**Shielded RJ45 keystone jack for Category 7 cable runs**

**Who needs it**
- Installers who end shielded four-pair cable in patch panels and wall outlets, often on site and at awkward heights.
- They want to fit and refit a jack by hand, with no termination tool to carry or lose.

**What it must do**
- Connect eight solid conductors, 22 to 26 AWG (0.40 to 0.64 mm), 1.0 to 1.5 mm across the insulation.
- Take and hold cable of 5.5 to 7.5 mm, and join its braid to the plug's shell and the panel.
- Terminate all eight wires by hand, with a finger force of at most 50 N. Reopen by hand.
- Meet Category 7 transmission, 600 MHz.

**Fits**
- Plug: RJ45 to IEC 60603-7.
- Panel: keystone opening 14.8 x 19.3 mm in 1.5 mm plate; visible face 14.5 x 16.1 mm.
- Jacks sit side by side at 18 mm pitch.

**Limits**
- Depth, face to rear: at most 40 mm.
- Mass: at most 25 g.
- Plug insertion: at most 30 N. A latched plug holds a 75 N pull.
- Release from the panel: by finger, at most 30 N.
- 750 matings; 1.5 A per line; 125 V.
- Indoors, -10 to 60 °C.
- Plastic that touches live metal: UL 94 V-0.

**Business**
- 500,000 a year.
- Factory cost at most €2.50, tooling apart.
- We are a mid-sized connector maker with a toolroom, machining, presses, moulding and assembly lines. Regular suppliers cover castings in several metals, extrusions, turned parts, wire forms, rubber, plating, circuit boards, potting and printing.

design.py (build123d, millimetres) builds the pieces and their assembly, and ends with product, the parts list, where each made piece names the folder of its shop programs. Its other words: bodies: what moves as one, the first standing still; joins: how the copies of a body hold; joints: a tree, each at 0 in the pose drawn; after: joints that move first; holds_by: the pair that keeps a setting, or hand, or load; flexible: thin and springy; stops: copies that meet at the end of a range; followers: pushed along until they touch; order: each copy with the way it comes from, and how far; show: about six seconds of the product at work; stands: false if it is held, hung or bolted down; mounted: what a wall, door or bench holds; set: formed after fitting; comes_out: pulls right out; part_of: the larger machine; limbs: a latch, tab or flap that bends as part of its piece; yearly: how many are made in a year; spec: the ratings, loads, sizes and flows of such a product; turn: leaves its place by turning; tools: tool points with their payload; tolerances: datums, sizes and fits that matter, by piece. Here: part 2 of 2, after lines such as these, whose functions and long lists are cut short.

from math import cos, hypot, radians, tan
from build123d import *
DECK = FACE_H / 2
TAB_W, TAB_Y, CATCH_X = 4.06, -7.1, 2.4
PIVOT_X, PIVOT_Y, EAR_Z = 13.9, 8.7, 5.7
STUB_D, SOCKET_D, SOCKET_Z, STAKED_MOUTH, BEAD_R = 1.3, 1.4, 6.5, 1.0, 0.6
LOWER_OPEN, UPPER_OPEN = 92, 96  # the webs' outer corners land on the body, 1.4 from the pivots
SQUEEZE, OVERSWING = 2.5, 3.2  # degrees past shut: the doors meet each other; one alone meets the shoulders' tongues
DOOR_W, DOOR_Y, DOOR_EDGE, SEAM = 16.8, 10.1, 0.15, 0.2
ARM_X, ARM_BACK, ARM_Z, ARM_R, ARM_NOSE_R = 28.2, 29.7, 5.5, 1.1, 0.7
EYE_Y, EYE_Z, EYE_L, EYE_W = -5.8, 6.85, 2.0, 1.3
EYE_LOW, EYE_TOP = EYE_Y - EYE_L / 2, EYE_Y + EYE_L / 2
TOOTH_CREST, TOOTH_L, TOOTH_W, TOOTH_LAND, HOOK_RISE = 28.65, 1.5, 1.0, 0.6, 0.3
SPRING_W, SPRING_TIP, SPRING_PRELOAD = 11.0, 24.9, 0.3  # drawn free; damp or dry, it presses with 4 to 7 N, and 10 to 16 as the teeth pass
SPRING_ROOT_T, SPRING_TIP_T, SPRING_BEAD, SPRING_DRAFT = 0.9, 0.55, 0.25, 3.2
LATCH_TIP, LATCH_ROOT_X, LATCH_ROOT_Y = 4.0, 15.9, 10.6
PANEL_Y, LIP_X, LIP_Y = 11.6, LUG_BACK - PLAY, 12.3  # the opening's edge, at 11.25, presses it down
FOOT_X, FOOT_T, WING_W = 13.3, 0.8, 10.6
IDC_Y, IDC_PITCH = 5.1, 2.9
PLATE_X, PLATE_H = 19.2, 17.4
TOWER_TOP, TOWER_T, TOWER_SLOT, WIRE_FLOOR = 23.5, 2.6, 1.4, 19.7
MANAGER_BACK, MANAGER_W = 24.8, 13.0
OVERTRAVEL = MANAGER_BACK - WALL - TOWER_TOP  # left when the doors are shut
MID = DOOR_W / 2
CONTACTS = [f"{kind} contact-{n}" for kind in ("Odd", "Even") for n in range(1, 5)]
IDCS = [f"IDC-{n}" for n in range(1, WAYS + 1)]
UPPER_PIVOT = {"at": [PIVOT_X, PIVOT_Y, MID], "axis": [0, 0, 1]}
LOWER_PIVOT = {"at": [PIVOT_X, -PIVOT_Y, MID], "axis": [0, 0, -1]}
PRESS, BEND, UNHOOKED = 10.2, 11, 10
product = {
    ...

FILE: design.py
    "joints": [
        # to open it, squeeze the doors, keep the lower one pressed in, and lift the upper one
        {"name": "upper door", "type": "hinge", "on": "jack", "moves": "upper", **UPPER_PIVOT, "range": [0, UPPER_OPEN],
         "after": {"lower door": -SQUEEZE}, "holds_by": ["Upper door-1", "Lower door-1"]},
        {"name": "lower door", "type": "hinge", "on": "jack", "moves": "lower", **LOWER_PIVOT, "range": [-OVERSWING, LOWER_OPEN],
         "after": {"upper door": UNHOOKED}, "holds_by": ["Lower door-1", "Upper door-1"]},
        {"name": "manager", "type": "slide", "on": "jack", "moves": "manager", "at": [MANAGER_BACK, 0, MID], "axis": [1, 0, 0],
         "range": [-OVERTRAVEL, 10], "comes_out": True, "after": {"upper door": UPPER_OPEN, "lower door": LOWER_OPEN}},
    ],
    "limbs": [
        {"name": "door spring", "of": "IDC housing-1", "box": [[PLATE_X + 0.1, -DOOR_Y, -MID], [SPRING_TIP + 1, -IDC_Y - TOWER_T, MID]],
         "at": [PLATE_X + 0.1, (SPRING_ROOT_T - PLATE_H) / 2, 0], "axis": [0, 0, 1], "range": [0, BEND]},
        {"name": "panel latch", "of": "Panel latch-1", "box": [[LATCH_TIP - 1, DECK + FOOT_T + 0.4, -MID], [LATCH_ROOT_X - 1.4, LIP_Y + 1, MID]],
         "at": [LATCH_ROOT_X - 1.4, LATCH_ROOT_Y - 0.35, 0], "axis": [0, 0, 1], "range": [0, PRESS]},
    ],
    "followers": [{"joint": "door spring", "between": ["door spring", "Lower door-1"], "toward": -1}],
    "stops": [
        {"joint": "upper door", "at": 0, "between": ["Upper door-1", "Lower door-1"]},
        {"joint": "upper door", "at": UPPER_OPEN, "between": ["Upper door-1", "Body-1"]},
        {"joint": "lower door", "at": -OVERSWING, "between": ["Lower door-1", "Body-1"]},
        {"joint": "lower door", "at": LOWER_OPEN, "between": ["Lower door-1", "Body-1"]},
        {"joint": "manager", "at": -OVERTRAVEL, "between": ["Wire manager-1", "IDC housing-1"]},
        {"joint": "panel latch", "at": PRESS, "between": ["panel latch", "Body-1"]},
    ],
    "order": [
        {"put": ["Body-1"]},
        {"group": "board", "steps": [  # the blades are reflowed in a jig, before any plastic is near
            {"put": ["Board-1"]},
            {"put": IDCS, "from": [1, 0, 0], "travel": 5}]},
        {"group": "insert", "steps": [
            {"put": ["Contact carrier-1"]},
            {"put": CONTACTS, "from": [-1, 0, 0], "travel": 14},
            {"put": ["@board"], "from": [1, 0, 0], "travel": 5},  # the contacts' tails are soldered point by point
            {"put": ["Shield spring-1"], "from": [0, 0, 1], "travel": 4},
            {"put": ["Shield spring-2"], "from": [0, 0, -1], "travel": 4}]},
        {"put": ["@insert"], "from": [1, 0, 0], "travel": 18},
        {"put": ["Panel latch-1"], "from": [1, 0, 0], "travel": 18},
        {"put": ["IDC housing-1"], "from": [1, 0, 0], "travel": 12},
        {"put": ["Wire manager-1"], "from": [1, 0, 0], "travel": 8},
        # the sockets' lips are staked over the stubs once both doors hang in them
        {"put": ["Lower door-1"], "turn": {**LOWER_PIVOT, "angle": 80}, "path": [[-2.6, 0, 0], [0, -8, 0]]},
        {"put": ["Upper door-1"], "turn": {**UPPER_PIVOT, "angle": 80}, "path": [[-2.6, 0, 0], [0, 8, 0]]},
    ],
    "show": [
        {"move": {"lower door": -SQUEEZE}, "seconds": 0.3},
        {"move": {"upper door": 90}, "seconds": 0.8},
        {"move": {"lower door": 90}, "seconds": 0.8},
        {"move": {"manager": 10}, "seconds": 0.6},
        {"move": {"manager": 1.95}, "seconds": 0.6},
        {"move": {"lower door": 25, "upper door": 25}, "seconds": 0.7},
        {"move": {"lower door": 2.5, "upper door": 2.5, "manager": 0}, "seconds": 0.8},
        {"move": {"lower door": -SQUEEZE}, "seconds": 0.3},
        {"move": {"upper door": 0}, "seconds": 0.2},
        {"move": {"lower door": 0}, "seconds": 0.2},
        {"move": {"panel latch": PRESS}, "seconds": 0.4},
        {"move": {"panel latch": 0}, "seconds": 0.3},
    ],
    "tolerances": {  # the sizes that set the door catch's bite, from the pivot stubs
        "Lower door": {"datums": [[PIVOT_X + STUB_D / 2, -PIVOT_Y, EYE_Z]], "features": [{"at": [TOOTH_CREST, EYE_LOW + TOOTH_LAND / 2, EYE_Z], "place": 0.07}]},
        "Upper door": {"datums": [[PIVOT_X + STUB_D / 2, PIVOT_Y, EYE_Z]], "features": [{"at": [ARM_X + 0.05, EYE_LOW - 0.3, EYE_Z], "place": 0.07}]},
    },
    "stands": False, "mounted": ["Body-1"], "part_of": "patch panel",
    "spec": {
        "mates": [["Body-1", "RJ45 jack"], ["Body-1", "keystone jack"]],
        "swap": {"pull": [1, 0, 0], "grip": "Upper door-1", "release": "panel latch", "tools": False},
        "amps": {"Odd contact-1": 1.5, "Even contact-1": 1.5, "IDC-1": 1.5},
        "loads": [{"on": "Body-1", "newtons": 75, "way": [-1, 0, 0], "at": [CATCH_X, TAB_Y + 0.5, MID + TAB_W / 2 + 0.5]},  # pull on a latched plug
                  {"on": "Wire manager-1", "newtons": 120, "way": [1, 0, 0]}],  # eight wires going into their forks
        "celsius": [-10, 60], "grams": 25,
    },
}
